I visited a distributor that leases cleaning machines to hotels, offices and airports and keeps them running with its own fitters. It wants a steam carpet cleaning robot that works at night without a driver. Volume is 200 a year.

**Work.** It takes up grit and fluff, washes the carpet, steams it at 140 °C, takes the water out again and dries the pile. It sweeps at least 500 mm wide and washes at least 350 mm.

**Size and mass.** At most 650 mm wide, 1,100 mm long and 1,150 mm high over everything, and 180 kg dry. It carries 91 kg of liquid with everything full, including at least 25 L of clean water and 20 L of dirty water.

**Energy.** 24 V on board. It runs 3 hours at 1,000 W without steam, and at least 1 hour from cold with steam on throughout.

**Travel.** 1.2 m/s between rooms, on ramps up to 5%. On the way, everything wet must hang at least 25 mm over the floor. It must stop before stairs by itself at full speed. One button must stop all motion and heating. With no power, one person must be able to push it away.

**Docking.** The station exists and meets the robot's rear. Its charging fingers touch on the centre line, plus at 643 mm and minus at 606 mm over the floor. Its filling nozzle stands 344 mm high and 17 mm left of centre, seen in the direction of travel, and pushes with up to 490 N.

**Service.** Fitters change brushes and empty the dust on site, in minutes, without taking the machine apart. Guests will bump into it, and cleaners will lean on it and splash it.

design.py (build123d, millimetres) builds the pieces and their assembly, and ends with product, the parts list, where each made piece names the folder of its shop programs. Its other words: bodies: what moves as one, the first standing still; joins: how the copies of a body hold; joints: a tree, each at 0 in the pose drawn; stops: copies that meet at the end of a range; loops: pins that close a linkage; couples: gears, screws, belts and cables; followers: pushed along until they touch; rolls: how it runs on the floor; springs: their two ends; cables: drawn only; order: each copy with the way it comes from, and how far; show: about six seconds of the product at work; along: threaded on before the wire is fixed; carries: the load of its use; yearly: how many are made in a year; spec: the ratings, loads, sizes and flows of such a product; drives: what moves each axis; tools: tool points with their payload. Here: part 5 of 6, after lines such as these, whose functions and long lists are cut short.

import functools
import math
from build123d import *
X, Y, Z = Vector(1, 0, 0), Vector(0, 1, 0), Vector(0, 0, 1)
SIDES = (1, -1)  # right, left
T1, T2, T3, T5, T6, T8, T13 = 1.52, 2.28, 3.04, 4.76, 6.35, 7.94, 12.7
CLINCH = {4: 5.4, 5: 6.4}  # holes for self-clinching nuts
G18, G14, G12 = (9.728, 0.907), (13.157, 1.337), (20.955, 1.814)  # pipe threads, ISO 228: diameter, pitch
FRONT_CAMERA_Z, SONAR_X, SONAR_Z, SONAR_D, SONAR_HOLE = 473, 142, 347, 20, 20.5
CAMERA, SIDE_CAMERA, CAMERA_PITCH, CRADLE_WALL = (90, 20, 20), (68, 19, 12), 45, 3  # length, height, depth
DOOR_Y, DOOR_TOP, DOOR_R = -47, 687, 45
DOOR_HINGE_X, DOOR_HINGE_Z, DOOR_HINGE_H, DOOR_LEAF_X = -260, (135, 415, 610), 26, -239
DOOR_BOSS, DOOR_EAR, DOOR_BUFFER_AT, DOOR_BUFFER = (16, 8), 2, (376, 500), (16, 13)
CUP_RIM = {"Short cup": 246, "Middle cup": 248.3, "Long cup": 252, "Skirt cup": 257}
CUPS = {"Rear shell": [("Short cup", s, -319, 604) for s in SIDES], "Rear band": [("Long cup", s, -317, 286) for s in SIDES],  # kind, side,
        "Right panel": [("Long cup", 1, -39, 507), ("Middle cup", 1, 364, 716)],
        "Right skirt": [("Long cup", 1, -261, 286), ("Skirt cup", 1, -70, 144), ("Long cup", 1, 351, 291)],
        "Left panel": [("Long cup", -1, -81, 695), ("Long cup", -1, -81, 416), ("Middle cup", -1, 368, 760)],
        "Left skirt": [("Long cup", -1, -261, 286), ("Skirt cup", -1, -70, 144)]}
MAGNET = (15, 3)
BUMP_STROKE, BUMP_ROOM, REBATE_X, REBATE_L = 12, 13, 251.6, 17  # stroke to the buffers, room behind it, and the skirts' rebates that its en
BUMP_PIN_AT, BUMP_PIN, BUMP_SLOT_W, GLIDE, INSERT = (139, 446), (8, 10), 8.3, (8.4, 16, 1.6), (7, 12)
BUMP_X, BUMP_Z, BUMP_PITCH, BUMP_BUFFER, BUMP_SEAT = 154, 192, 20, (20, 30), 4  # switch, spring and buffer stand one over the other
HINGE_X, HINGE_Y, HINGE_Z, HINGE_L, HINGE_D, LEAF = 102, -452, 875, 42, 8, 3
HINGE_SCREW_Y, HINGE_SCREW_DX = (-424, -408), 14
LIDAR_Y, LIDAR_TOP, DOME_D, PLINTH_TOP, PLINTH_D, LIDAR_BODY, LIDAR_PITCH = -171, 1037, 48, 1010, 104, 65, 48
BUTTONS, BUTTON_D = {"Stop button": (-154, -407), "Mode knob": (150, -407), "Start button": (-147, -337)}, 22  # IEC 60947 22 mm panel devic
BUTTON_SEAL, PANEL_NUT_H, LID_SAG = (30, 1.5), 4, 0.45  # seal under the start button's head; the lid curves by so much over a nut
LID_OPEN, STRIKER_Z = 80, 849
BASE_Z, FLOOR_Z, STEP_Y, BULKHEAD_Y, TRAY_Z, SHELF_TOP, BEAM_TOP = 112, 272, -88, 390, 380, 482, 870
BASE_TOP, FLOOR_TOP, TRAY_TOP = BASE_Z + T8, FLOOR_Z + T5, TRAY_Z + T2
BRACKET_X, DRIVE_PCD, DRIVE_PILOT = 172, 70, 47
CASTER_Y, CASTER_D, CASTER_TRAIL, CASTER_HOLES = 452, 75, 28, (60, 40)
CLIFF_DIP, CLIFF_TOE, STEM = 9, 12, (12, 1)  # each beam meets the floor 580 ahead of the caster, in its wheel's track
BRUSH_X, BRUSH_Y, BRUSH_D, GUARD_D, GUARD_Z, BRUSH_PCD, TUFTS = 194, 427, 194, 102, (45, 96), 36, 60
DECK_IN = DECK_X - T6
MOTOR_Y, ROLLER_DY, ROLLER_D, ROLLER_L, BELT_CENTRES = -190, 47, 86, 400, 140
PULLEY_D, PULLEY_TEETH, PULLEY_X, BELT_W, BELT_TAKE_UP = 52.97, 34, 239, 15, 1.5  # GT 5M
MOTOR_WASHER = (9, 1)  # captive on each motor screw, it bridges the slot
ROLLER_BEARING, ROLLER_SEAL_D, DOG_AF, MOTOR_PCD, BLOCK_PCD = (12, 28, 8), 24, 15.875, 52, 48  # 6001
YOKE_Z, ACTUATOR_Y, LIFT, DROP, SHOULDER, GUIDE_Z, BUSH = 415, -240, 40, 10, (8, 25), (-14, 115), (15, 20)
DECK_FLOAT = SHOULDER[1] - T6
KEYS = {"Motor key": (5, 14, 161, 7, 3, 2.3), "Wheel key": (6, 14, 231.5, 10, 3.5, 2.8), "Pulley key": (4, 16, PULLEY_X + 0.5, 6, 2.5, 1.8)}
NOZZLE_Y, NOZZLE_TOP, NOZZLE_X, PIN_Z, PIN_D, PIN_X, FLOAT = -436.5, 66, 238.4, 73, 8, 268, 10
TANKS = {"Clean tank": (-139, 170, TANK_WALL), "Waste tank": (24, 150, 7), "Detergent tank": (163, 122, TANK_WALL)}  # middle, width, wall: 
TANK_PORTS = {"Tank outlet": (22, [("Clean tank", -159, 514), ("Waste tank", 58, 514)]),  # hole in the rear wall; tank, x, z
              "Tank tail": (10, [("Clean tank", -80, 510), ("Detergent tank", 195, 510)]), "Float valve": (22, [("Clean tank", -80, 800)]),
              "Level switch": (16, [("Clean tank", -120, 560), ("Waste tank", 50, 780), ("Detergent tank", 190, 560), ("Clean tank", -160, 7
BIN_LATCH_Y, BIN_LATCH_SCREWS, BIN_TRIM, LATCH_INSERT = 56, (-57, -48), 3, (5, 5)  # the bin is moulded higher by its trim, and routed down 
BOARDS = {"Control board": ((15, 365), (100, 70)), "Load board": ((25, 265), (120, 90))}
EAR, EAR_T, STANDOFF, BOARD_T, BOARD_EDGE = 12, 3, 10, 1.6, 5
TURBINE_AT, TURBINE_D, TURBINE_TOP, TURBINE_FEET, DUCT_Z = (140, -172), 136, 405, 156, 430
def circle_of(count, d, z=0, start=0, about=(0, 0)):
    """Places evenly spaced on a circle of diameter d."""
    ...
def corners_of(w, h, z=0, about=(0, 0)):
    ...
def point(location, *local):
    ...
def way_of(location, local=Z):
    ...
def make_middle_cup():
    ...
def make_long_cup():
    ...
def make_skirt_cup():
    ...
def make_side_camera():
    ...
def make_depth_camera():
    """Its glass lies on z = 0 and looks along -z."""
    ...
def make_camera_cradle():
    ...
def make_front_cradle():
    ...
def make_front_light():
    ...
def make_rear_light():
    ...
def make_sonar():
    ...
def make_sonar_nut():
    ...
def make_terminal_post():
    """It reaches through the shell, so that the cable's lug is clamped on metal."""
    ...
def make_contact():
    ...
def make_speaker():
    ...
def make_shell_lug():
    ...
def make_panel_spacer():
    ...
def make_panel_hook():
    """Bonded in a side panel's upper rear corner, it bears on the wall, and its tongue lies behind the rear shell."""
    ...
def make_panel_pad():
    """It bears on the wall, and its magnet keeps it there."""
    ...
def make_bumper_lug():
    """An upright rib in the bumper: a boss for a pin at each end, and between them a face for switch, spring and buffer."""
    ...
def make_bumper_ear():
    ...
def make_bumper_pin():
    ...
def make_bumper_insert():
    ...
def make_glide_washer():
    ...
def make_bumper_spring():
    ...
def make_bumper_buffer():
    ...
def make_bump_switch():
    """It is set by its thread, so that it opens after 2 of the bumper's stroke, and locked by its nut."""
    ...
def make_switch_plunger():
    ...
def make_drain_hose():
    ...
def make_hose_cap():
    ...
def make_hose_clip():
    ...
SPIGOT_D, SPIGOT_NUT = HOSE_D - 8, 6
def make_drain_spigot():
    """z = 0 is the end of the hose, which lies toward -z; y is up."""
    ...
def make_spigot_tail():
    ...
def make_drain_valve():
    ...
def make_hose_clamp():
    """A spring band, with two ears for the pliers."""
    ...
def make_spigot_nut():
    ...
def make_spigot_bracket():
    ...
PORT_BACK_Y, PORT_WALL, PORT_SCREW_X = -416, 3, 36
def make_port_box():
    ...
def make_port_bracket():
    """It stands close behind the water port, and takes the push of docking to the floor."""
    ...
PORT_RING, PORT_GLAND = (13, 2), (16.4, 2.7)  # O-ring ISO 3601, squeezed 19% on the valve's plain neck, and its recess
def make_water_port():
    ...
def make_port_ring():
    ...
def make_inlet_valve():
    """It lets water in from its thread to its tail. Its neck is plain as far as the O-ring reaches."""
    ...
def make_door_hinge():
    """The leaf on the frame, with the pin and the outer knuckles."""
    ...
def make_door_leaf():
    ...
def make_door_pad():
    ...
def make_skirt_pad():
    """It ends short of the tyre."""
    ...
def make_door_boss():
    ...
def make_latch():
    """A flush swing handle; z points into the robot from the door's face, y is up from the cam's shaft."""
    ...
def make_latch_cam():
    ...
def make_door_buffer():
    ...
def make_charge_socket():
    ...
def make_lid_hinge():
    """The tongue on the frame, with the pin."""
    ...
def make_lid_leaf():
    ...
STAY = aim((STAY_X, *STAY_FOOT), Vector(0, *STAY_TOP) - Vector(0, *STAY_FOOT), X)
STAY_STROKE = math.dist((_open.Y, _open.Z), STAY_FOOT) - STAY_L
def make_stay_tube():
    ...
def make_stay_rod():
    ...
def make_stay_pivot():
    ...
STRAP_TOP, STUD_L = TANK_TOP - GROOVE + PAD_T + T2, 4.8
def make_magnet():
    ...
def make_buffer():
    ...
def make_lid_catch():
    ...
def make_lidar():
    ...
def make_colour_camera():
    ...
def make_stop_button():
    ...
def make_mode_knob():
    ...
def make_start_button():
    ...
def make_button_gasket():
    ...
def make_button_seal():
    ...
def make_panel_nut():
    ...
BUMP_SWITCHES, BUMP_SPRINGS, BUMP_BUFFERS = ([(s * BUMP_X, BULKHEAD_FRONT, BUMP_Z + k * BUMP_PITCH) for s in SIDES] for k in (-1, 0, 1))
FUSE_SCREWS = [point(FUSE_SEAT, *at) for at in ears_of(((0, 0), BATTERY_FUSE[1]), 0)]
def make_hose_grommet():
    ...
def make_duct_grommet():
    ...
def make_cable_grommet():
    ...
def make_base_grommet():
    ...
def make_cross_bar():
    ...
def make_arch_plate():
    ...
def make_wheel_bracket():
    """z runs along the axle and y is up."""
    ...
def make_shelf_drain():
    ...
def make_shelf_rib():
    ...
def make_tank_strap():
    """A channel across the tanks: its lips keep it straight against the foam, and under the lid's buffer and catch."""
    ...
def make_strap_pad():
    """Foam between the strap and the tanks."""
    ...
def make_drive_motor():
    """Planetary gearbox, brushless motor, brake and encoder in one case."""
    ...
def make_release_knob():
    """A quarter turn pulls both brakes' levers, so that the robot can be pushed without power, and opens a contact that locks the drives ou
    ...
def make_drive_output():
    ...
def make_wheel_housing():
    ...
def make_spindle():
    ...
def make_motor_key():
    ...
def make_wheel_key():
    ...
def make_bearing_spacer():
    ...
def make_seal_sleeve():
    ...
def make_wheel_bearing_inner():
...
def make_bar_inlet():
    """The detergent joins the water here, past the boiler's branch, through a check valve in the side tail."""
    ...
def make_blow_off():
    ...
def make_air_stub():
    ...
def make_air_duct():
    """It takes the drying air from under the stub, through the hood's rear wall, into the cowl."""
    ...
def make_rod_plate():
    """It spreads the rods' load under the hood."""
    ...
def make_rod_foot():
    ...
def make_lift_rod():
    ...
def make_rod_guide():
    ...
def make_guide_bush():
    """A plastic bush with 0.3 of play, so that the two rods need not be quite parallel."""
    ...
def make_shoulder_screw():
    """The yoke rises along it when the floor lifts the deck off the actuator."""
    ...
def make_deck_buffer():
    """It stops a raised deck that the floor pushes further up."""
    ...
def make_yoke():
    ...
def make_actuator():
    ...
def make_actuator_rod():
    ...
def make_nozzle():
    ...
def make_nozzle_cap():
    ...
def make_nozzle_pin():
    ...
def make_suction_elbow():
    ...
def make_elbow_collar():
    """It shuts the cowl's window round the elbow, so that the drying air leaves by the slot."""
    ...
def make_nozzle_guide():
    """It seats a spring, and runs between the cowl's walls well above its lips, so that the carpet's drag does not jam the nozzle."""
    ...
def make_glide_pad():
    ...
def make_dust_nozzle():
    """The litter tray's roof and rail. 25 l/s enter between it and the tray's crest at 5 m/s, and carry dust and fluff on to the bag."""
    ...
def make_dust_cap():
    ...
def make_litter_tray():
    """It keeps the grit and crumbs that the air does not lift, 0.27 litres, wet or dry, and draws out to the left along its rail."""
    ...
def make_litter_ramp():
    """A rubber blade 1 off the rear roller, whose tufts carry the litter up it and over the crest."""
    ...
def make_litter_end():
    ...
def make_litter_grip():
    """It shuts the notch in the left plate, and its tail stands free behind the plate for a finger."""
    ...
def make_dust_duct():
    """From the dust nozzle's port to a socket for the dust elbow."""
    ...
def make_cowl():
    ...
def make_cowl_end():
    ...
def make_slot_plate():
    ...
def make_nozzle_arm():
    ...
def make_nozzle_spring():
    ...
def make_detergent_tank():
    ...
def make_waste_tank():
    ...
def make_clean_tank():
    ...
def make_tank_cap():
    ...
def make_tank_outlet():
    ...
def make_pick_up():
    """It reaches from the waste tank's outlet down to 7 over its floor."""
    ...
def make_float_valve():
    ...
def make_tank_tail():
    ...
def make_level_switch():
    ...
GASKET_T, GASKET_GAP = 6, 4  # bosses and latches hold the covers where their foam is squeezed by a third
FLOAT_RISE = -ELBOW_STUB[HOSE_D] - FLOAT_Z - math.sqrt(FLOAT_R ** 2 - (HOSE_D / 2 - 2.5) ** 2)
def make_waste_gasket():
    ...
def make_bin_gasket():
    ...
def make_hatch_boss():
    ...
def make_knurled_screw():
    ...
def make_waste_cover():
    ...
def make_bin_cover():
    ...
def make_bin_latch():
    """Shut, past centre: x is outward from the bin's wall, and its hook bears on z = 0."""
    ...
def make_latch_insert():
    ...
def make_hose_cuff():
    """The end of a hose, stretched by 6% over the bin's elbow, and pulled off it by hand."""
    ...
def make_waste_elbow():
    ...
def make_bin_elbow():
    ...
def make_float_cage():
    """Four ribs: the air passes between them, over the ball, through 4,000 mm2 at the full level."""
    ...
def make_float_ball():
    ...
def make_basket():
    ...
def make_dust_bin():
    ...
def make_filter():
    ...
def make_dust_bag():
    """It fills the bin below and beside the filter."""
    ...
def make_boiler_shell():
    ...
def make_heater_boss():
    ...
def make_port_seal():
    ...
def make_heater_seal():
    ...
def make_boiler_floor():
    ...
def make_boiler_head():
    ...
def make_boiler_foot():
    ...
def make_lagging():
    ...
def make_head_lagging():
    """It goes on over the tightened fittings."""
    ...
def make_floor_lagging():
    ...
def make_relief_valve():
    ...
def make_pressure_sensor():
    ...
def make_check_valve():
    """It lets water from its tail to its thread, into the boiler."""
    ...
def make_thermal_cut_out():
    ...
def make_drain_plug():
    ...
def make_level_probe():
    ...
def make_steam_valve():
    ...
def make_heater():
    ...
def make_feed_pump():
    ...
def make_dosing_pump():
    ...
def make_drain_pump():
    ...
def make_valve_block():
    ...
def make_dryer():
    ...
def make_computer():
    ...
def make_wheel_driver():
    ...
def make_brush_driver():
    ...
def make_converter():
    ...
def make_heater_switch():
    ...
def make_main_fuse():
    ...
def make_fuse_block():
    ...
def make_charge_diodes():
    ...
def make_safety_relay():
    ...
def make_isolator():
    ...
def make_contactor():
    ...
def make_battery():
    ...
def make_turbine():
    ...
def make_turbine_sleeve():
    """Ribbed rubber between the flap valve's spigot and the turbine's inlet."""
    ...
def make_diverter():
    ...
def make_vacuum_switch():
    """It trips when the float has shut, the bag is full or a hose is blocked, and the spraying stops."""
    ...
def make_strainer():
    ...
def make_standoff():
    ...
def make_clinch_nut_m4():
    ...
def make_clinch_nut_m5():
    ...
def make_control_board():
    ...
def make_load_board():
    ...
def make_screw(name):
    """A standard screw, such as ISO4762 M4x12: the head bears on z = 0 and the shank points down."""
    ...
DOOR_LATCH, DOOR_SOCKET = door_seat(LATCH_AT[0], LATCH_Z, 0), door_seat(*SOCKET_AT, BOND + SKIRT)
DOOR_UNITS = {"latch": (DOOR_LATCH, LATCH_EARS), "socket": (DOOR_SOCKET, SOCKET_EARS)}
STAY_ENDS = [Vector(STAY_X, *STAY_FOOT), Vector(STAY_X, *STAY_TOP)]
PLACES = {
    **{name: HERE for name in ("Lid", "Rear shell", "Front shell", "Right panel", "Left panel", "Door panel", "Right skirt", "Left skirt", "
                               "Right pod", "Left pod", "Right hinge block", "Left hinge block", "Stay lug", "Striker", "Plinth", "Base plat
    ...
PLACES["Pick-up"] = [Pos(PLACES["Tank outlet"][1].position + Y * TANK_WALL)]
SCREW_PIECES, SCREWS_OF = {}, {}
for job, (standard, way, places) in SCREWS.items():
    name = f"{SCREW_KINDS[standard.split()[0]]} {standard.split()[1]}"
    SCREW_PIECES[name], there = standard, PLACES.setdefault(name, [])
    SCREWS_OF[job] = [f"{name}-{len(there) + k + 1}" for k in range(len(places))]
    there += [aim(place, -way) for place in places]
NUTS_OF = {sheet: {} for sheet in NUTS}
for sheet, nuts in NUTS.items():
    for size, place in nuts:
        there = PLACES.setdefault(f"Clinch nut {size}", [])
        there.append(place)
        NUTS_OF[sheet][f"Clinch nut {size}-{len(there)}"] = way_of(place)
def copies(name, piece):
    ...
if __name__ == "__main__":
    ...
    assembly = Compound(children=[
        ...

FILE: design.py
        *copies("Middle cup", make_middle_cup()),  # Middle cup
        *copies("Long cup", make_long_cup()),  # Long cup
        *copies("Skirt cup", make_skirt_cup()),  # Skirt cup
        *copies("Side camera", make_side_camera()),  # Side camera
        *copies("Depth camera", make_depth_camera()),  # Depth camera
        *copies("Camera cradle", make_camera_cradle()),  # Camera cradle
        *copies("Front cradle", make_front_cradle()),  # Front cradle
        *copies("Front light", make_front_light()),  # Front light
        *copies("Rear light", make_rear_light()),  # Rear light
        *copies("Sonar", make_sonar()),  # Sonar
        *copies("Sonar nut", make_sonar_nut()),  # Sonar nut
        *copies("Contact", make_contact()),  # Contact
        *copies("Terminal post", make_terminal_post()),  # Terminal post
        *copies("Speaker", make_speaker()),  # Speaker
        *copies("Shell lug", make_shell_lug()),  # Shell lug
        *copies("Panel spacer", make_panel_spacer()),  # Panel spacer
        *copies("Panel hook", make_panel_hook()),  # Panel hook
        *copies("Panel pad", make_panel_pad()),  # Panel pad
        *copies("Bumper lug", make_bumper_lug()),  # Bumper lug
        *copies("Bumper ear", make_bumper_ear()),  # Bumper ear
        *copies("Bumper pin", make_bumper_pin()),  # Bumper pin
        *copies("Bumper insert", make_bumper_insert()),  # Bumper insert
        *copies("Glide washer", make_glide_washer()),  # Glide washer
        *copies("Bumper spring", make_bumper_spring()),  # Bumper spring
        *copies("Bumper buffer", make_bumper_buffer()),  # Bumper buffer
        *copies("Bump switch", make_bump_switch()),  # Bump switch
        *copies("Switch plunger", make_switch_plunger()),  # Switch plunger
        *copies("Drain hose", make_drain_hose()),  # Drain hose
        *copies("Hose cap", make_hose_cap()),  # Hose cap
        *copies("Hose clip", make_hose_clip()),  # Hose clip
        *copies("Hose clamp", make_hose_clamp()),  # Hose clamp
        *copies("Drain spigot", make_drain_spigot()),  # Drain spigot
        *copies("Spigot nut", make_spigot_nut()),  # Spigot nut
        *copies("Spigot bracket", make_spigot_bracket()),  # Spigot bracket
        *copies("Spigot tail", make_spigot_tail()),  # Spigot tail
        *copies("Drain valve", make_drain_valve()),  # Drain valve
        *copies("Port box", make_port_box()),  # Port box
        *copies("Port bracket", make_port_bracket()),  # Port bracket
        *copies("Water port", make_water_port()),  # Water port
        *copies("Port ring", make_port_ring()),  # Port ring

        *copies("Inlet valve", make_inlet_valve()),  # Inlet valve
        *copies("Door hinge", make_door_hinge()),  # Door hinge
        *copies("Door leaf", make_door_leaf()),  # Door leaf
        *copies("Skirt pad", make_skirt_pad()),  # Skirt pad
        *copies("Door pad", make_door_pad()),  # Door pad
        *copies("Latch", make_latch()),  # Latch
        *copies("Latch cam", make_latch_cam()),  # Latch cam
        *copies("Charge socket", make_charge_socket()),  # Charge socket
        *copies("Door boss", make_door_boss()),  # Door boss
        *copies("Door buffer", make_door_buffer()),  # Door buffer
        *copies("Lid hinge", make_lid_hinge()),  # Lid hinge
        *copies("Lid leaf", make_lid_leaf()),  # Lid leaf
        *copies("Stay tube", make_stay_tube()),  # Stay tube
        *copies("Stay rod", make_stay_rod()),  # Stay rod
        *copies("Stay pivot", make_stay_pivot()),  # Stay pivot
        *copies("Magnet", make_magnet()),  # Magnet
        *copies("Buffer", make_buffer()),  # Buffer
        *copies("Lid catch", make_lid_catch()),  # Lid catch
        *copies("Lidar", make_lidar()),  # Lidar
        *copies("Colour camera", make_colour_camera()),  # Colour camera
        *copies("Stop button", make_stop_button()),  # Stop button
        *copies("Mode knob", make_mode_knob()),  # Mode knob
        *copies("Start button", make_start_button()),  # Start button
        *copies("Panel nut", make_panel_nut()),  # Panel nut
        *copies("Button gasket", make_button_gasket()),  # Button gasket
        *copies("Button seal", make_button_seal()),  # Button seal
        *copies("Cross bar", make_cross_bar()),  # Cross bar
        *copies("Arch plate", make_arch_plate()),  # Arch plate
        *copies("Shelf rib", make_shelf_rib()),  # Shelf rib
        *copies("Shelf drain", make_shelf_drain()),  # Shelf drain
        *copies("Tank strap", make_tank_strap()),  # Tank strap
        *copies("Strap pad", make_strap_pad()),  # Strap pad
        *copies("Wheel bracket", make_wheel_bracket()),  # Wheel bracket
        *copies("Drive motor", make_drive_motor()),  # Drive motor
        *copies("Drive output", make_drive_output()),  # Drive output
        *copies("Wheel housing", make_wheel_housing()),  # Wheel housing
        *copies("Spindle", make_spindle()),  # Spindle
        *copies("Wheel", make_wheel()),  # Wheel
        *copies("Tyre", make_tyre()),  # Tyre
        *copies("Motor key", make_motor_key()),  # Motor key
        *copies("Wheel key", make_wheel_key()),  # Wheel key
        *copies("Wheel bearing inner", make_wheel_bearing_inner()),  # Wheel bearing inner
        *copies("Wheel bearing outer", make_wheel_bearing_outer()),  # Wheel bearing outer
        *copies("Bearing spacer", make_bearing_spacer()),  # Bearing spacer
        *copies("Wheel seal", make_wheel_seal()),  # Wheel seal
        *copies("Seal sleeve", make_seal_sleeve()),  # Seal sleeve
        *copies("Wheel washer", make_wheel_washer()),  # Wheel washer
        *copies("Caster plate", make_caster_plate()),  # Caster plate
        *copies("Caster fork", make_caster_fork()),  # Caster fork
        *copies("Caster wheel", make_caster_wheel()),  # Caster wheel
        *copies("Cliff sensor", make_cliff_sensor()),  # Cliff sensor
        *copies("Floor scanner", make_floor_scanner()),  # Floor scanner
        *copies("Release knob", make_release_knob()),  # Release knob
        *copies("Stem nut", make_stem_nut()),  # Stem nut
        *copies("Brush motor", make_brush_motor()),  # Brush motor
        *copies("Brush shaft", make_brush_shaft()),  # Brush shaft
        *copies("Brush guard", make_brush_guard()),  # Brush guard
        *copies("Brush seal", make_brush_seal()),  # Brush seal
        *copies("Brush hub", make_brush_hub()),  # Brush hub
        *copies("Side brush", make_side_brush()),  # Side brush
        *copies("Roller motor", make_roller_motor()),  # Roller motor
        *copies("Motor shaft", make_motor_shaft()),  # Motor shaft
        *copies("Motor screw", make_motor_screw()),  # Motor screw
        *copies("Pulley", make_pulley()),  # Pulley
        *copies("Roller pulley", make_roller_pulley()),  # Roller pulley
        *copies("Pulley key", make_pulley_key()),  # Pulley key
        *copies("Belt", make_belt()),  # Belt
        *copies("Belt cover", make_belt_cover()),  # Belt cover
        *copies("Drive block", make_drive_block()),  # Drive block
        *copies("Dog shaft", make_dog_shaft()),  # Dog shaft
        *copies("Roller", make_roller()),  # Roller
        *copies("Roller seal", make_roller_seal()),  # Roller seal
        *copies("Roller bearing inner", make_roller_bearing_inner()),  # Roller bearing inner
        *copies("Roller bearing outer", make_roller_bearing_outer()),  # Roller bearing outer
        *copies("Idler shaft", make_idler_shaft()),  # Idler shaft
        *copies("Idler block", make_idler_block()),  # Idler block
        *copies("Idler cap", make_idler_cap()),  # Idler cap
        *copies("Idler washer", make_idler_washer()),  # Idler washer
        *copies("Rear idler plate", make_rear_idler_plate()),  # Rear idler plate
        *copies("Front idler plate", make_front_idler_plate()),  # Front idler plate
        *copies("Spray bar", make_spray_bar()),  # Spray bar
        *copies("Steam bar", make_steam_bar()),  # Steam bar
        *copies("Steam lip", make_steam_lip()),  # Steam lip
        *copies("Steam skirt", make_steam_skirt()),  # Steam skirt
        *copies("Bar end", make_bar_end()),  # Bar end
        *copies("Jet", make_jet()),  # Jet
        *copies("Bar inlet", make_bar_inlet()),  # Bar inlet
        *copies("Dust nozzle", make_dust_nozzle()),  # Dust nozzle
        *copies("Dust cap", make_dust_cap()),  # Dust cap
        *copies("Litter tray", make_litter_tray()),  # Litter tray
        *copies("Litter ramp", make_litter_ramp()),  # Litter ramp
        *copies("Litter end", make_litter_end()),  # Litter end
        *copies("Litter grip", make_litter_grip()),  # Litter grip
        *copies("Dust duct", make_dust_duct()),  # Dust duct
        *copies("Air stub", make_air_stub()),  # Air stub
        *copies("Air duct", make_air_duct()),  # Air duct
        *copies("Rod foot", make_rod_foot()),  # Rod foot
        *copies("Lift rod", make_lift_rod()),  # Lift rod
        *copies("Rod plate", make_rod_plate()),  # Rod plate
        *copies("Shoulder screw", make_shoulder_screw()),  # Shoulder screw
        *copies("Guide bush", make_guide_bush()),  # Guide bush
        *copies("Rod guide", make_rod_guide()),  # Rod guide
        *copies("Yoke", make_yoke()),  # Yoke
        *copies("Actuator", make_actuator()),  # Actuator
        *copies("Actuator rod", make_actuator_rod()),  # Actuator rod
        *copies("Nozzle", make_nozzle()),  # Nozzle
        *copies("Suction elbow", make_suction_elbow()),  # Suction elbow
        *copies("Cowl", make_cowl()),  # Cowl
        *copies("Nozzle cap", make_nozzle_cap()),  # Nozzle cap
        *copies("Nozzle pin", make_nozzle_pin()),  # Nozzle pin
        *copies("Cowl end", make_cowl_end()),  # Cowl end
        *copies("Slot plate", make_slot_plate()),  # Slot plate
        *copies("Nozzle arm", make_nozzle_arm()),  # Nozzle arm
        *copies("Nozzle spring", make_nozzle_spring()),  # Nozzle spring
        *copies("Nozzle guide", make_nozzle_guide()),  # Nozzle guide
        *copies("Glide pad", make_glide_pad()),  # Glide pad
        *copies("Elbow collar", make_elbow_collar()),  # Elbow collar
        *copies("Clean tank", make_clean_tank()),  # Clean tank
        *copies("Waste tank", make_waste_tank()),  # Waste tank
        *copies("Detergent tank", make_detergent_tank()),  # Detergent tank
        *copies("Tank cap", make_tank_cap()),  # Tank cap
        *copies("Tank outlet", make_tank_outlet()),  # Tank outlet
        *copies("Pick-up", make_pick_up()),  # Pick-up
        *copies("Tank tail", make_tank_tail()),  # Tank tail
        *copies("Float valve", make_float_valve()),  # Float valve
        *copies("Level switch", make_level_switch()),  # Level switch
        *copies("Hatch boss", make_hatch_boss()),  # Hatch boss
        *copies("Knurled screw", make_knurled_screw()),  # Knurled screw
        *copies("Waste gasket", make_waste_gasket()),  # Waste gasket
        *copies("Waste cover", make_waste_cover()),  # Waste cover
        *copies("Basket", make_basket()),  # Basket
        *copies("Waste elbow", make_waste_elbow()),  # Waste elbow
        *copies("Float cage", make_float_cage()),  # Float cage
        *copies("Float ball", make_float_ball()),  # Float ball
        *copies("Dust bin", make_dust_bin()),  # Dust bin
        *copies("Bin gasket", make_bin_gasket()),  # Bin gasket
        *copies("Bin cover", make_bin_cover()),  # Bin cover
        *copies("Bin elbow", make_bin_elbow()),  # Bin elbow
        *copies("Bin latch", make_bin_latch()),  # Bin latch
        *copies("Latch insert", make_latch_insert()),  # Latch insert
        *copies("Hose cuff", make_hose_cuff()),  # Hose cuff
        *copies("Filter", make_filter()),  # Filter
        *copies("Dust bag", make_dust_bag()),  # Dust bag
        *copies("Boiler floor", make_boiler_floor()),  # Boiler floor
        *copies("Boiler shell", make_boiler_shell()),  # Boiler shell
        *copies("Lagging", make_lagging()),  # Lagging
        *copies("Boiler head", make_boiler_head()),  # Boiler head
        *copies("Boiler foot", make_boiler_foot()),  # Boiler foot
        *copies("Relief valve", make_relief_valve()),  # Relief valve
        *copies("Pressure sensor", make_pressure_sensor()),  # Pressure sensor
        *copies("Level probe", make_level_probe()),  # Level probe
        *copies("Thermal cut-out", make_thermal_cut_out()),  # Thermal cut-out
        *copies("Check valve", make_check_valve()),  # Check valve
        *copies("Steam valve", make_steam_valve()),  # Steam valve
        *copies("Heater", make_heater()),  # Heater
        *copies("Heater boss", make_heater_boss()),  # Heater boss
        *copies("Heater seal", make_heater_seal()),  # Heater seal
        *copies("Drain plug", make_drain_plug()),  # Drain plug
        *copies("Port seal", make_port_seal()),  # Port seal
        *copies("Head lagging", make_head_lagging()),  # Head lagging
        *copies("Floor lagging", make_floor_lagging()),  # Floor lagging
        *copies("Blow-off", make_blow_off()),  # Blow-off
        *copies("Base grommet", make_base_grommet()),  # Base grommet
        *copies("Feed pump", make_feed_pump()),  # Feed pump
        *copies("Valve block", make_valve_block()),  # Valve block
        *copies("Dosing pump", make_dosing_pump()),  # Dosing pump
        *copies("Drain pump", make_drain_pump()),  # Drain pump
        *copies("Dryer", make_dryer()),  # Dryer
        *copies("Computer", make_computer()),  # Computer
        *copies("Wheel driver", make_wheel_driver()),  # Wheel driver
        *copies("Brush driver", make_brush_driver()),  # Brush driver
        *copies("Converter", make_converter()),  # Converter
        *copies("Heater switch", make_heater_switch()),  # Heater switch
        *copies("Main fuse", make_main_fuse()),  # Main fuse
        *copies("Fuse block", make_fuse_block()),  # Fuse block
        *copies("Charge diodes", make_charge_diodes()),  # Charge diodes
        *copies("Isolator", make_isolator()),  # Isolator
        *copies("Safety relay", make_safety_relay()),  # Safety relay
        *copies("Contactor", make_contactor()),  # Contactor
        *copies("Control board", make_control_board()),  # Control board
        *copies("Load board", make_load_board()),  # Load board
        *copies("Standoff", make_standoff()),  # Standoff
        *copies("Hose grommet", make_hose_grommet()),  # Hose grommet
        *copies("Duct grommet", make_duct_grommet()),  # Duct grommet
        *copies("Cable grommet", make_cable_grommet()),  # Cable grommet
        *copies("Deck buffer", make_deck_buffer()),  # Deck buffer
        *copies("Battery", make_battery()),  # Battery
        *copies("Turbine", make_turbine()),  # Turbine
        *copies("Strainer", make_strainer()),  # Strainer
        *copies("Diverter", make_diverter()),  # Diverter
        *copies("Vacuum switch", make_vacuum_switch()),  # Vacuum switch
        *copies("Turbine sleeve", make_turbine_sleeve()),  # Turbine sleeve
        *copies("Cap screw M6x10", make_screw("ISO4762 M6x10")),  # Cap screw M6x10
        *copies("Cap screw M4x8", make_screw("ISO4762 M4x8")),  # Cap screw M4x8
        *copies("Cap screw M4x35", make_screw("ISO4762 M4x35")),  # Cap screw M4x35
        *copies("Cap screw M5x25", make_screw("ISO4762 M5x25")),  # Cap screw M5x25
        *copies("Cap screw M4x10", make_screw("ISO4762 M4x10")),  # Cap screw M4x10
        *copies("Cap screw M5x10", make_screw("ISO4762 M5x10")),  # Cap screw M5x10
        *copies("Cap screw M5x12", make_screw("ISO4762 M5x12")),  # Cap screw M5x12
        *copies("Cap screw M6x12", make_screw("ISO4762 M6x12")),  # Cap screw M6x12
        *copies("Cap screw M6x35", make_screw("ISO4762 M6x35")),  # Cap screw M6x35
        *copies("Cap screw M3x8", make_screw("ISO4762 M3x8")),  # Cap screw M3x8
        *copies("Button screw M4x8", make_screw("ISO7380 M4x8")),  # Button screw M4x8
        *copies("Tapping screw 4.2x13", make_screw("TAPPING 4.2x13")),  # Tapping screw 4.2x13
        *copies("Button screw M5x16", make_screw("ISO7380 M5x16")),  # Button screw M5x16
        *copies("Hexagon screw M5x35", make_screw("ISO4017 M5x35")),  # Hexagon screw M5x35
        *copies("Tapping screw 3.5x9.5", make_screw("TAPPING 3.5x9.5")),  # Tapping screw 3.5x9.5
        *copies("Cap screw M6x20", make_screw("ISO4762 M6x20")),  # Cap screw M6x20
        *copies("Cap screw M6x16", make_screw("ISO4762 M6x16")),  # Cap screw M6x16
        *copies("Cap screw M3x16", make_screw("ISO4762 M3x16")),  # Cap screw M3x16
        *copies("Button screw M4x6", make_screw("ISO7380 M4x6")),  # Button screw M4x6
        *copies("Set screw M4x10", make_screw("ISO4026 M4x10")),  # Set screw M4x10
        *copies("Set screw M4x8", make_screw("ISO4026 M4x8")),  # Set screw M4x8
        *copies("Cap screw M6x25", make_screw("ISO4762 M6x25")),  # Cap screw M6x25
        *copies("Button screw M8x16", make_screw("ISO7380 M8x16")),  # Button screw M8x16
        *copies("Set screw M4x5", make_screw("ISO4026 M4x5")),  # Set screw M4x5
        *copies("Button screw M5x8", make_screw("ISO7380 M5x8")),  # Button screw M5x8
        *copies("Button screw M5x10", make_screw("ISO7380 M5x10")),  # Button screw M5x10
        *copies("Button screw M5x12", make_screw("ISO7380 M5x12")),  # Button screw M5x12
        *copies("Cap screw M4x12", make_screw("ISO4762 M4x12")),  # Cap screw M4x12
        *copies("Button screw M4x20", make_screw("ISO7380 M4x20")),  # Button screw M4x20
        *copies("Clinch nut M4", make_clinch_nut_m4()),  # Clinch nut M4
        *copies("Clinch nut M5", make_clinch_nut_m5()),  # Clinch nut M5
    ])


# ---------------------------------------------------------------- The product
GREY, DARK, BLACK, BLACK_PLASTIC = "#6e6f71 paint", "#2b2b2d paint", "#19191a paint", "#161617 plastic"
MADE = [  # material, finish, pieces
    ("ABS", GREY, ["Lid", "Rear shell", "Front shell", "Right panel", "Left panel", "Door panel"]),
    ("ABS", DARK, ["Right skirt", "Left skirt", "Door skirt", "Rear band", "Bumper"]),
    ("PA12", GREY, ["Right pod", "Left pod", "Plinth"]),
    ("ABS", BLACK_PLASTIC, [*CUP_RIM, "Camera cradle", "Front cradle", "Shell lug", "Panel spacer", "Panel hook", "Panel pad", "Bumper lug", "Port box", "Door pad", "Skirt pad", "Door boss", "Right hinge block", "Left hinge block", "Stay lug", "Striker",
                            "Brush guard", "Belt cover"]),
    ("PA12", BLACK_PLASTIC, ["Hose clip", "Dust elbow", "Dust duct", "Air duct", "Suction elbow"]), ("PP", "#2459b0 plastic", ["Basket"]),
    ("mild steel S235", BLACK, ["Base plate", "Right wall", "Left wall", "Rear floor", "Bulkhead", "Hinge beam", "Cross bar", "Arch plate", "Wheel bracket", "Battery tray", "Bin stand",
                                "Electronics tray", "Tank strap", "Yoke", "Spigot bracket", "Port bracket", "Bumper ear"]),
    ("aluminium 5052-H32", BLACK, ["Shelf", "Hood", "Rod plate", "Rear idler plate", "Front idler plate"]), ("aluminium 6061-T6", BLACK, ["Shelf rib", "Shelf drain", "Air stub"]),
    ("aluminium 5052-H32", "aluminium", ["Waste cover", "Bin cover"]), ("stainless steel 304", BLACK, ["Nozzle arm"]),
    ("stainless steel 304", "stainless steel", ["Spray bar", "Steam bar", "Bar end", "Steam pipe", "Steam lip", "Boiler shell", "Boiler floor", "Boiler head", "Heater boss", "Nozzle spring", "Bumper spring"]),
    ("stainless steel 303", "blackened steel", ["Nozzle pin"]), ("stainless steel 303", "stainless steel", ["Dog shaft", "Idler shaft", "Stay pivot", "Seal sleeve"]),
    ("steel C45", "blackened steel", ["Spindle"]), ("alloy steel 42CrMo4", "#3a3a3c chrome", ["Lift rod"]), ("brass C360", "nickel", ["Terminal post"]),
    ("aluminium 6061-T6", "#1c1c1e aluminium", ["Wheel housing", "Wheel", "Bearing spacer", "Brush hub", "Right side plate", "Left side plate", "Drive block", "Idler block", "Rod foot", "Rod guide"]),
    ("aluminium 6063-T6", DARK, ["Nozzle", "Dust nozzle", "Litter tray", "Cowl"]), ("aluminium 5052-H32", DARK, ["Nozzle cap", "Dust cap", "Litter end", "Litter grip", "Cowl end", "Slot plate"]),
    ("copper", "nickel", ["Contact"]), ("acetal (POM)", "#3a3a3c plastic", ["Water port", "Nozzle guide"]), ("phenolic laminate", "#6b4426 plastic", ["Boiler foot"]),
    ("HDPE", "#e9e9e2 plastic", [*TANKS, "Dust bin"]), ("FR4", "#1d6b3a plastic", list(BOARDS)),
    ("rubber EPDM", "black rubber", ["Litter ramp"]), ("foam", "black foam", ["Waste gasket", "Bin gasket", "Elbow collar"])]  # closed-cell EPDM sponge


def tapped(d, places, depth, pitch=None):
    """Tapped holes of a bought piece that run from the places along z."""
    pitch = pitch or {3: 0.5, 4: 0.7, 5: 0.8, 6: 1}[d]
    return [{"male": False, "d": d, "pitch": pitch, "from": list(p), "to": [p[0], p[1], p[2] + depth]} for p in places]


def stud(thread, length):
    return [{"male": True, "d": thread[0], "pitch": thread[1], "from": [0, 0, 0], "to": [0, 0, length]}]


DRIVE = "wheel gear motor, brushless 24 V 400 W, planetary 16:1, with encoder, spring-applied brake and its release lever"
ROLLER_DRIVE, BRUSH_DRIVE = "roller gear motor, brushless 24 V 120 W, planetary 20:1, IP65", "side brush gear motor 36 mm, 24 V 25 W, planetary 33:1"
ACTUATOR = "linear actuator 24 V 30 W, 750 N, stroke 50, self-locking screw, end switches and potentiometer"
CASTER_UNIT, GAS_STAY = "swivel castor 75 mm, ball race, sealed wheel bearing, 100 kg", "gas spring 6/15, 150 N, with end damping"
LID_HINGE, DOOR_HINGE, LATCH_UNIT = "stainless hinge 42 mm", "stainless concealed door hinge 26 mm", "flush swing-handle cam latch with detent"
BUMP_UNIT = "plunger limit switch M12x1, 24 V, positive opening, 13 mm of travel, IP67"
BOUGHT = {  # what is ordered, material, finish, grams, threads
    "Drive motor": (DRIVE, "aluminium", BLACK, 3300, tapped(6, circle_of(4, DRIVE_PCD, BRACKET_X, 45), -14)), "Drive output": (DRIVE, "steel", "steel", 100),
    **{name: (f"parallel key DIN 6885 B {w}x{w}x{length}", "steel", "steel", round(0.0078 * w * w * length, 1)) for name, (w, length, *_) in KEYS.items()},
    "Wheel seal": ("radial shaft seal 30x42x7 NBR", "rubber NBR", "black rubber", 10), "Roller seal": ("radial shaft seal 16x24x4 FKM", "rubber FKM", "black rubber", 3),
    "Brush seal": ("radial shaft seal 10x19x5 NBR", "rubber NBR", "black rubber", 2), "Tyre": ("tyre for bonding, polyurethane 92 Shore A, 140x48", "TPU", "#222224 rubber", 270),
    "Wheel washer": ("washer ISO 7093 M8, stainless", "stainless steel 304", "blackened steel", 6), "Idler washer": ("washer ISO 7093 M5, stainless", "stainless steel 304", "stainless steel", 1.5),
    "Caster plate": (CASTER_UNIT, "steel", BLACK, 220), "Caster fork": (CASTER_UNIT, "steel", BLACK, 260), "Caster wheel": (CASTER_UNIT, "TPU", "#222224 rubber", 140),
    "Cliff sensor": ("time-of-flight cliff sensor 24 V, range 1 m, output on while it sees the floor, slanted window, M12 stem", "PBT-GF30", BLACK_PLASTIC, 18, stud(STEM, 16)), "Floor scanner": ("2D navigation lidar 12 V 2 W", "ABS", BLACK_PLASTIC, 150),
    "Bump switch": (BUMP_UNIT, "brass", "nickel", 37, [{**stud(STEM, -10)[0], "from": [0, 0, 9]}]), "Switch plunger": (BUMP_UNIT, "stainless steel 303", "stainless steel", 8),
    "Bumper pin": ("shoulder screw ISO 7379 8x10 M6", "steel", "blackened steel", 11, stud((6, 1), -11)), "Bumper buffer": ("rubber buffer 20x30 with M6 stud", "rubber NR", "black rubber", 18, stud((6, 1), -10)),
    "Stem nut": ("sensor nut M12x1", "brass", "nickel", 4, tapped(STEM[0], [(0, 0, 0)], 4, STEM[1])),
    "Release knob": ("quarter-turn control knob for two Bowden cables, with positive-opening contact 24 V, M12x1 bush", "zinc", "#b3261e plastic", 60, stud(STEM, -16)),
    "Brush motor": (BRUSH_DRIVE, "steel", "zinc steel", 560, tapped(4, circle_of(3, BRUSH_PCD, BASE_TOP), 12)), "Brush shaft": (BRUSH_DRIVE, "steel", "steel", 40),
    "Side brush": ("side brush 194 mm, nylon tufts in a disc", "PA6", BLACK_PLASTIC, 130),
    "Roller motor": (ROLLER_DRIVE, "aluminium", BLACK, 2400, tapped(5, circle_of(4, MOTOR_PCD, DECK_IN, 45), -12)), "Motor shaft": (ROLLER_DRIVE, "steel", "steel", 55),
    "Motor screw": ("hexagon screw ISO 4017 M5x16 A2 with captive 9 mm washer and thread lock patch", "stainless steel 304", "blackened steel", 4, stud((5, 0.8), MOTOR_WASHER[1] - 16)),
    **{name: (f"timing pulley 5MGT, {PULLEY_TEETH} teeth, for a {BELT_W} mm belt, {kind}, bore 12 with keyway", "aluminium", "aluminium", grams, [{"male": False, "d": 4, "pitch": 0.7, "from": [0, 7.8, PULLEY_X], "to": [0, PULLEY_D / 2 - 1, PULLEY_X]}])
       for name, kind, grams in (("Pulley", "two flanges", 96), ("Roller pulley", "no flanges", 88))},
    "Idler cap": ("blanking plug 12 mm, EPDM", "rubber EPDM", "black rubber", 1),
    "Belt": (f"timing belt GT3 {2 * BELT_CENTRES + 5 * PULLEY_TEETH}-5MGT-{BELT_W}", "rubber CR", "black rubber", 27), "Roller": ("roller brush 86x400, heat-resistant nylon tufts in a glass-filled core", "PP-GF30", BLACK_PLASTIC, 750),
    "Jet": ("flat spray nozzle G1/8, 80 degrees, 0.2 l/min at 3 bar, thread precoated with sealant", "brass", "brass", 11, stud(G18, -5)), "Blow-off": ("hose fitting G1/8", "brass", "brass", 16, stud(G18, -5)),
    "Bar inlet": ("injection tee G1/8 with check valve, thread precoated with sealant", "brass", "brass", 24, stud(G18, -5)),
    "Guide bush": ("dry-running plastic bush 13x15x20", "acetal (POM)", "#d9d2b0 plastic", 1.3), "Shoulder screw": ("shoulder screw ISO 7379 8x25 M6", "steel", "blackened steel", 17, stud((6, 1), -11)),
    "Actuator": (ACTUATOR, "aluminium", "aluminium", 950), "Actuator rod": (ACTUATOR, "stainless steel 304", "stainless steel", 120, tapped(6, [(0, 0, YOKE_Z - FLOOR_TOP)], -14)),
    "Side camera": ("depth camera, USB 5 V 2 W, 68 mm", "PC", BLACK_PLASTIC, 25),
    "Depth camera": ("depth camera, USB 5 V 2.5 W, 90 mm", "aluminium", BLACK_PLASTIC, 75, tapped(3, [(s * CAMERA_PITCH / 2, 0, CAMERA[2]) for s in SIDES], -7)),
    "Front light": ("LED light strip 24 V 3 W, amber polycarbonate lens", "PC", "#e9c766 plastic", 16), "Rear light": ("LED light strip 24 V 3 W, smoked polycarbonate lens", "PC", "#67686a plastic", 16),
    "Sonar": ("ultrasonic range sensor 12 V, sealed, M20x1", "aluminium", "aluminium", 15, stud((SONAR_D, 1), -22)),
    "Sonar nut": ("sensor nut M20x1", "brass", "nickel", 6, tapped(SONAR_D, [(0, 0, 0)], 4, 1)), "Speaker": ("loudspeaker 8 ohm 5 W, 68 mm", "steel", BLACK_PLASTIC, 60),
    "Drain hose": ("moulded drain hose, EPDM, 25x38 mm", "rubber EPDM", "#4d4e50 rubber", 320), "Hose cap": ("plug for 1 inch drain hose", "PP", BLACK_PLASTIC, 14),
    "Hose clamp": ("spring band clamp DIN 3021, 38 mm", "spring steel", "blackened steel", 11), "Spigot tail": ("hose tail G1/2 x 19 with O-ring", "PP", BLACK_PLASTIC, 9, stud(G12, -10)),
    "Drain valve": ("solenoid valve G1/2 x 19 with O-ring, direct acting, 24 V 8 W, normally shut", "PA6-GF30", BLACK_PLASTIC, 130, stud(G12, -10)),
    "Door hinge": (DOOR_HINGE, "stainless steel 304", "stainless steel", 18), "Door leaf": (DOOR_HINGE, "stainless steel 304", "stainless steel", 20),
    "Latch": (LATCH_UNIT, "zinc", "#808184 paint", 150), "Latch cam": (LATCH_UNIT, "steel", "zinc steel", 30), "Charge socket": ("panel charging socket 50 A, two poles", "PC", BLACK_PLASTIC, 45),
    "Lid hinge": (LID_HINGE, "stainless steel 304", "stainless steel", 26, tapped(4, [(0, y - HINGE_Y, BEAM_TOP - HINGE_Z) for y in HINGE_SCREW_Y], HINGE_Z - BEAM_TOP)),
    "Lid leaf": (LID_HINGE, "stainless steel 304", "stainless steel", 50), "Stay tube": (GAS_STAY, "steel", BLACK, 130), "Stay rod": (GAS_STAY, "steel", "chrome", 60),
    "Buffer": ("rubber buffer 20 mm with M5 stud", "rubber NR", "black rubber", 12, stud((5, 0.8), -STUD_L)),
    "Deck buffer": ("rubber buffer 20x8 with M6 stud", "rubber NR", "black rubber", 9, stud((6, 1), -10)),
    "Lid catch": ("magnetic catch with reed contact 12 V, M5 stud", "steel", "zinc steel", 30, stud((5, 0.8), -STUD_L)),
    "Lidar": ("3D dome lidar, 32 lines, 12 V 7 W, Ethernet", "aluminium", "#8fb0d0 chrome", 265, tapped(3, corners_of(LIDAR_PITCH, LIDAR_PITCH), -8)),
    "Colour camera": ("colour camera, USB 5 V 1 W, 14 mm barrel", "aluminium", "#55565a plastic", 8),
    "Stop button": ("emergency stop button 22 mm, two normally closed contacts 24 V 3 A", "PA6", "#a3121c plastic", 55, stud((BUTTON_D, 1), -14)),
    "Mode knob": ("rotary main and mode switch 22 mm, 24 V", "aluminium", "aluminium", 60, stud((BUTTON_D, 1), -14)),

    "Start button": ("stainless push button 22 mm, two contacts 24 V", "stainless steel 304", "stainless steel", 40, stud((BUTTON_D, 1), -14)),
    "Button gasket": ("sealing washer for 22 mm panel devices, 44x3, EPDM", "rubber EPDM", "black rubber", 4),
    "Button seal": ("sealing washer for 22 mm panel devices, 30x1.5, EPDM", "rubber EPDM", "black rubber", 0.6), "Panel nut": ("panel nut M22x1", "brass", "nickel", 7, tapped(BUTTON_D, [(0, 0, 0)], PANEL_NUT_H, 1)),
    "Tank cap": ("vented push-on filler cap 76 mm, EPDM", "rubber EPDM", "#2459b0 rubber", 45), "Tank outlet": ("spin-weld tank outlet with 19 mm tail", "HDPE", BLACK_PLASTIC, 6),
    "Float valve": ("side-entry float valve, 6 bar, spin-weld body", "HDPE", "white plastic", 25), "Pick-up": ("push-in stem elbow 15 mm", "PP", BLACK_PLASTIC, 3),
    "Tank tail": ("spin-weld hose tail 8 mm", "HDPE", BLACK_PLASTIC, 2), "Strap pad": ("self-adhesive EPDM foam strip 25x12", "foam", "black foam", 20),
    "Level switch": ("float level switch 12 V, spin-weld body", "HDPE", "white plastic", 14), "Float cage": ("open float cage 50 mm with four ribs", "PVC", "white plastic", 18),
    "Float ball": ("thick-walled float ball 44 mm", "PP", "#e0761c plastic", 33), "Filter": ("pleated fleece filter cartridge 76x56x70 with elastic collar", "fabric", "white fabric", 70), "Dust bag": ("fleece dust bag 3.6 l with collar", "fabric", "white fabric", 40),
    "Waste elbow": ("hose elbow 38 mm with collar", "PVC", "#77787a plastic", 45), "Bin elbow": ("hose elbow 32 mm with collar", "PVC", "#77787a plastic", 30),
    "Bin latch": ("toggle latch with hook, stainless, 60 mm", "stainless steel 304", "stainless steel", 16), "Hose cuff": ("push-on hose cuff 32 mm, EPDM", "rubber EPDM", "black rubber", 14),
    "Steam skirt": ("push-on edge seal with 12 mm blade, for 1.5 sheet, EPDM 150 C", "rubber EPDM", "black rubber", 22), "Glide pad": ("self-adhesive nylon glide pad 40x9x1.5", "PA6", "white plastic", 0.6),
    "Vacuum switch": ("vacuum switch G1/8, 12 V, set to 9 kPa, thread precoated with sealant", "PA6-GF30", BLACK_PLASTIC, 25, stud(G18, -6)),
    "Hatch boss": ("spin-weld boss with blind M5 brass insert", "HDPE", "white plastic", 4, tapped(5, [(0, 0, GASKET_GAP)], -9)),
    "Knurled screw": ("knurled screw DIN 653 M5x12, stainless", "stainless steel 303", "blackened steel", 11, stud((5, 0.8), -12)),
    "Base grommet": ("oblong grommet 36x70, EPDM", "rubber EPDM", "black rubber", 7), "Turbine sleeve": ("ribbed sealing sleeve 38x44, EPDM", "rubber EPDM", "black rubber", 9),
    "Head lagging": ("boiler cap, silicone foam 8 mm, 200 C", "foam", "#b9bbbd foam", 90), "Floor lagging": ("boiler floor mat, silicone foam 8 mm, 200 C", "foam", "#b9bbbd foam", 95),
    **{name: (f"bonded seal {size}, stainless with FKM lip", "stainless steel 316", "stainless steel", grams) for name, size, grams in (("Port seal", "G1/4", 2), ("Heater seal", "G1/2", 4))},
    "Drain spigot": ("bulkhead elbow M30x1.5, from G1/2 to 1 inch hose", "PP", BLACK_PLASTIC, 30,
                     [*stud((SPIGOT_D, 1.5), SPIGOT_NUT + T3), {"male": False, "d": G12[0], "pitch": G12[1], "from": [0, 44, 30], "to": [0, 32, 30]}]),
    "Spigot nut": ("bulkhead nut M30x1.5", "PP", BLACK_PLASTIC, 3, tapped(SPIGOT_D, [(0, 0, 0)], SPIGOT_NUT, 1.5)),
    "Hose grommet": ("oval grommet 50x78, EPDM", "rubber EPDM", "black rubber", 6), "Cable grommet": ("oblong grommet 110x44, EPDM", "rubber EPDM", "black rubber", 8),
    "Duct grommet": ("grommet 44 mm, EPDM", "rubber EPDM", "black rubber", 4), "Lagging": ("boiler jacket, silicone foam 10 mm, 200 C", "foam", "#b9bbbd foam", 420),
    "Relief valve": ("safety relief valve G1/4, 3 bar, with blow-off tail", "brass", "brass", 80, stud(G14, -10)), "Pressure sensor": ("pressure and temperature sensor G1/4, 6 bar, 12 V", "stainless steel 316", "stainless steel", 85, stud(G14, -10)),
    "Level probe": ("boiler level probe G1/4, two rods, 12 V", "stainless steel 316", "stainless steel", 60, stud(G14, -10)), "Thermal cut-out": ("thermal cut-out G1/4, 160 C, manual reset", "brass", "brass", 45, stud(G14, -10)),
    "Inlet valve": ("inlet check valve, flow from G1/4 thread to hose tail, plain neck for an O-ring", "brass", "brass", 48, [{**stud(G14, -PORT_WALL - 11)[0], "from": [0, 0, -PORT_WALL - PORT_GLAND[1]]}]),
    "Check valve": ("boiler feed check valve, flow from hose tail to G1/4 thread", "brass", "brass", 45, stud(G14, -10)), "Steam valve": ("steam solenoid valve G1/4, 24 V 8 W, normally shut", "brass", "brass", 190, stud(G14, -10)),
    "Heater": ("immersion heater G1/2, 24 V 1500 W, with thermostat and thermal fuse", "stainless steel 316", "stainless steel", 340, stud(G12, -14)),
    "Drain plug": ("drain plug G1/4", "brass", "brass", 26, stud(G14, -10)),
    "Feed pump": ("diaphragm pump 24 V 45 W, 6 bar", "PA6-GF30", BLACK_PLASTIC, 900), "Dosing pump": ("metering pump 24 V 5 W, 7 bar, with check valves", "PA6-GF30", "#2459b0 plastic", 140),
    "Drain pump": ("self-priming diaphragm drain pump 24 V 30 W", "PA6-GF30", BLACK_PLASTIC, 350), "Valve block": ("manifold with two solenoid valves 24 V 5 W", "brass", "brass", 620),
    "Dryer": ("blower with PTC heater 24 V 300 W, with thermostat and thermal fuse", "PBT-GF30", BLACK_PLASTIC, 750), "Strainer": ("water strainer with bowl and drain cock", "PA6-GF30", "#2b2b2d plastic", 120),
    "Turbine": ("two-stage bypass suction turbine, brushless 24 V 450 W, 12 kPa, with muffler", "aluminium", "zinc steel", 2100),
    "Diverter": ("motorised flap valve 24 V 3 W, 38 mm", "PP", "#77787a plastic", 260,
                 [{"male": False, "d": G18[0], "pitch": G18[1], "from": [0, 32, DUCT_Z - TURBINE_TOP], "to": [0, 22, DUCT_Z - TURBINE_TOP]}]),
    "Computer": ("fanless navigation computer 12 V 35 W with Wi-Fi, 4G and inertial unit", "aluminium", "#2c2d30 aluminium", 1100),
    "Wheel driver": ("two-channel servo driver 24 V, 2 x 25 A, 50 A peak, brake outputs, safe stop and safe direction inputs, CAN", "aluminium", "#2459b0 aluminium", 480),
    "Brush driver": ("five-channel motor driver 24 V, 15 A each, CAN", "aluminium", "#2459b0 aluminium", 300), "Converter": ("DC converter 24 V to 12 V, 120 W", "aluminium", "aluminium", 230),
    "Heater switch": ("two-channel solid-state relay 24 V 100 A", "PBT-GF30", BLACK_PLASTIC, 120), "Main fuse": ("fuse 150 A in holder", "PBT-GF30", "#b3261e plastic", 90),
    "Fuse block": ("distribution block 24 V, ten self-resetting fuses on four bars, with return bar", "PBT-GF30", BLACK_PLASTIC, 380), "Isolator": ("latching battery isolator 200 A, coil 24 V", "PBT-GF30", "#b3261e plastic", 200),
    "Contactor": ("contactor 150 A with mirror contact, coil 24 V", "PBT-GF30", BLACK_PLASTIC, 260),
    "Charge diodes": ("two-input ideal diode 24 V 50 A with a sense output for each input", "aluminium", "aluminium", 110),
    "Safety relay": ("programmable safety relay 24 V, eight inputs, with cross-fault and contactor monitoring, contacts 8 A and two safe outputs", "PBT-GF30", "#e3b90f plastic", 130),
    "Battery": ("lithium iron phosphate battery 24 V 125 Ah with 150 A protection board, thermistor and CAN", "steel", "#30425c paint", 27000,
                [{"male": False, "d": 4, "pitch": 0.7, "from": list(at), "to": list(at + X * 8)} for at in FUSE_SCREWS])}
STANDARD = {"Standoff": f"STANDOFF M3x{STANDOFF}", "Magnet": "MAGNET {}x{}".format(*MAGNET), "Port ring": "ORING {}x{}".format(*PORT_RING), "Bumper insert": f"INSERT M6x{INSERT[1]}", "Glide washer": "NYLON M8",
            "Latch insert": f"INSERT M4x{LATCH_INSERT[1]}", "Door buffer": "FOOT {}x{}".format(*DOOR_BUFFER), **{f"Clinch nut M{d}": f"CLINCH M{d}" for d in CLINCH},
            **{f"{use} bearing {part}": f"BEARING {number}" for use, number in (("Wheel", 6005), ("Roller", 6001)) for part in ("inner", "outer")}}

pieces = {name: {"folder": name.lower().replace(" ", "_"), "material": material, "finish": finish} for material, finish, names in MADE for name in names}
pieces.update({name: dict(zip(("bought", "material", "finish", "grams", "threads"), row)) for name, row in BOUGHT.items()})
pieces.update({name: {"bought": standard} for name, standard in STANDARD.items()})
pieces["Bulkhead"]["threads"] = [{"male": False, "d": STEM[0], "pitch": STEM[1], "from": [x, y, z], "to": [x, y - T13, z]} for x, y, z in BUMP_SWITCHES]
for name in SCREW_PIECES:
    pieces[name] = {"bought": f"{SCREW_PIECES[name]} A2", "finish": "blackened steel"}  # stainless, black oxide; machine screws carry a patch of thread lock


def every(*names):
    return [f"{name}-{k + 1}" for name in names for k in range(len(PLACES[name]))]


def nth(k, *names):
    return [f"{name}-{k}" for name in names]


def screws(*jobs):
    return [name for job in jobs for name in SCREWS_OF[job]]


def cups_in(*shells):
    """The copies of the screw cups that are bonded into these shells, each with its shell and side."""
    count, found = {}, []
    for shell, cups in CUPS.items():
        for kind, side, _, _ in cups:
            count[kind] = count.get(kind, 0) + 1
            found += [(f"{kind}-{count[kind]}", f"{shell}-1", side)] * (shell in shells)
    return found


def fittings_of(tank_name):
    return [f"{name}-{k + 1}" for name, (_, ports) in TANK_PORTS.items() for k, port in enumerate(ports) if port[0] == tank_name]


def panel_holders(n):
    return [*nth(n, "Panel spacer", "Panel hook"), f"Panel pad-{2 * n - 1}", f"Panel pad-{2 * n}"]


HANDS = [(1, 1, "right"), (2, -1, "left")]  # copy number, side, word
bodies = {
    "frame": [], "ram": every("Actuator rod", "Shoulder screw"),
    "deck": every("Hood", "Right side plate", "Left side plate", "Dust elbow", "Roller motor", "Motor screw", "Belt", "Belt cover", "Drive block", "Roller seal", "Roller bearing outer", "Idler block",
                  "Rear idler plate", "Front idler plate", "Idler cap", "Steam bar", "Steam pipe", "Steam lip", "Dust nozzle", "Dust cap", "Dust duct", "Air stub", "Rod plate", "Rod foot", "Lift rod", "Yoke",
                  "Steam skirt", "Air duct", "Litter tray", "Litter ramp", "Litter end", "Litter grip", "Cowl", "Cowl end", "Slot plate", "Nozzle arm", "Nozzle spring", "Glide pad", "Elbow collar")
    + every("Bar end")[2:] + every("Jet")[4:] + ["Knurled screw-3"]
    + screws("rods", "yoke", "air duct", "dust duct", "dust elbow", "spring pins", "cowl arms", *(f"{hand} {job}" for _, _, hand in HANDS for job in ("shoes", "hood", "block", "cover", "idler plate", "arm", "idler block", "cowl end")))
    + [nut for sheet in ("Hood-1", "Rear idler plate-1", "Front idler plate-1") for nut in NUTS_OF[sheet]],
    "nozzle": every("Nozzle", "Nozzle cap", "Nozzle pin", "Nozzle guide", "Suction elbow") + screws("elbow", "spring seats", "right pin", "left pin", "right cap plug", "left cap plug"),
    "caster fork": ["Caster fork-1"], "caster wheel": ["Caster wheel-1"],
    "lid": every("Lid", "Lid leaf", "Right hinge block", "Left hinge block", "Stay lug", "Striker", "Plinth", "Lidar", "Colour camera", "Button gasket", "Button seal", "Panel nut", *BUTTONS) + ["Stay pivot-2", "Magnet-1"] + screws("lid leaves", "lidar", "stay top"),
    "stay tube": ["Stay tube-1"], "stay rod": ["Stay rod-1"],
    "door": every("Door panel", "Door skirt", "Door leaf", "Door pad", "Skirt pad", "Door boss", "Latch", "Charge socket") + screws("door leaves", *DOOR_UNITS),
    "latch cam": ["Latch cam-1"], "float": ["Float ball-1"], "bumper": every("Bumper", "Bumper lug", "Bumper insert", "Bumper pin", "Glide washer")}
joints = [
    {"name": "deck lift", "type": "slide", "on": "frame", "moves": "ram", "at": [0, ACTUATOR_Y, FLOOR_TOP + 90], "axis": [0, 0, 1], "range": [-DROP, LIFT]},
    # The ram carries the deck at work too: the brush driver lowers it until the rollers draw their set current, 2 into the pile, and follows 4 of wear; the side plates then still clear the floor by 2,
    # tray and steam lips by 6 and 8. The deck lifts off the ram only on a threshold; near the top of the lift two rubber buffers end its float, before the shoulder screw's head.
    {"name": "deck float", "type": "slide", "on": "ram", "moves": "deck", "at": [0, ACTUATOR_Y, YOKE_Z], "axis": [0, 0, 1], "range": [0, DECK_FLOAT], "holds_by": "load"},
    {"name": "nozzle float", "type": "slide", "on": "deck", "moves": "nozzle", "at": [0, NOZZLE_Y, PIN_Z], "axis": [0, 0, 1], "range": [-FLOAT, FLOAT], "after": {"deck lift": LIFT}, "holds_by": "load"},  # its springs press it onto the floor with 50 N
    {"name": "bumper", "type": "slide", "on": "frame", "moves": "bumper", "at": [0, BUMP_PIN_AT[1], BUMP_Z], "axis": [0, -1, 0], "range": [0, BUMP_STROKE]},
    {"name": "caster swivel", "type": "hinge", "on": "frame", "moves": "caster fork", "at": [0, CASTER_Y, 96], "axis": [0, 0, 1]},
    {"name": "caster wheel", "type": "hinge", "on": "caster fork", "moves": "caster wheel", "at": [0, CASTER_Y - CASTER_TRAIL, CASTER_D / 2], "axis": [1, 0, 0]},
    # The gas spring's push holds the lid open from 20 degrees on; below that its weight shuts it onto the magnet
    {"name": "lid", "type": "hinge", "on": "frame", "moves": "lid", "at": [0, HINGE_Y, HINGE_Z], "axis": [1, 0, 0], "range": [0, LID_OPEN], "holds_by": ["Stay tube-1", "Stay rod-1"]},
    {"name": "stay swing", "type": "hinge", "on": "frame", "moves": "stay tube", "at": list(STAY_ENDS[0]), "axis": [1, 0, 0]},
    {"name": "stay stroke", "type": "slide", "on": "stay tube", "moves": "stay rod", "at": list(point(STAY, 0, 0, 36)), "axis": list(way_of(STAY)), "range": [0, STAY_STROKE]},
    # Stops and a detent inside the latch allow it a quarter turn
    {"name": "latch", "type": "hinge", "on": "door", "moves": "latch cam", "at": list(point(DOOR_LATCH, 0, 0, 9)), "axis": list(way_of(DOOR_LATCH)), "holds_by": ["Latch-1", "Latch cam-1"]},
    {"name": "door", "type": "hinge", "on": "frame", "moves": "door", "at": [DOOR_HINGE_X, DOOR_Y, DOOR_HINGE_Z[1]], "axis": [0, 0, 1], "range": [0, 175], "after": {"latch": 90}, "holds_by": "hand"},
    {"name": "float", "type": "slide", "on": "frame", "moves": "float", "at": list(PLACES["Float ball"][0].position), "axis": [0, 0, 1], "range": [0, FLOAT_RISE], "holds_by": "load"}]
drives = [{"joint": "deck lift", "by": ["Actuator-1", "Actuator rod-1"], "rated": 750, "peak": 900, "speed": 10, "brake": True}]
couples = []
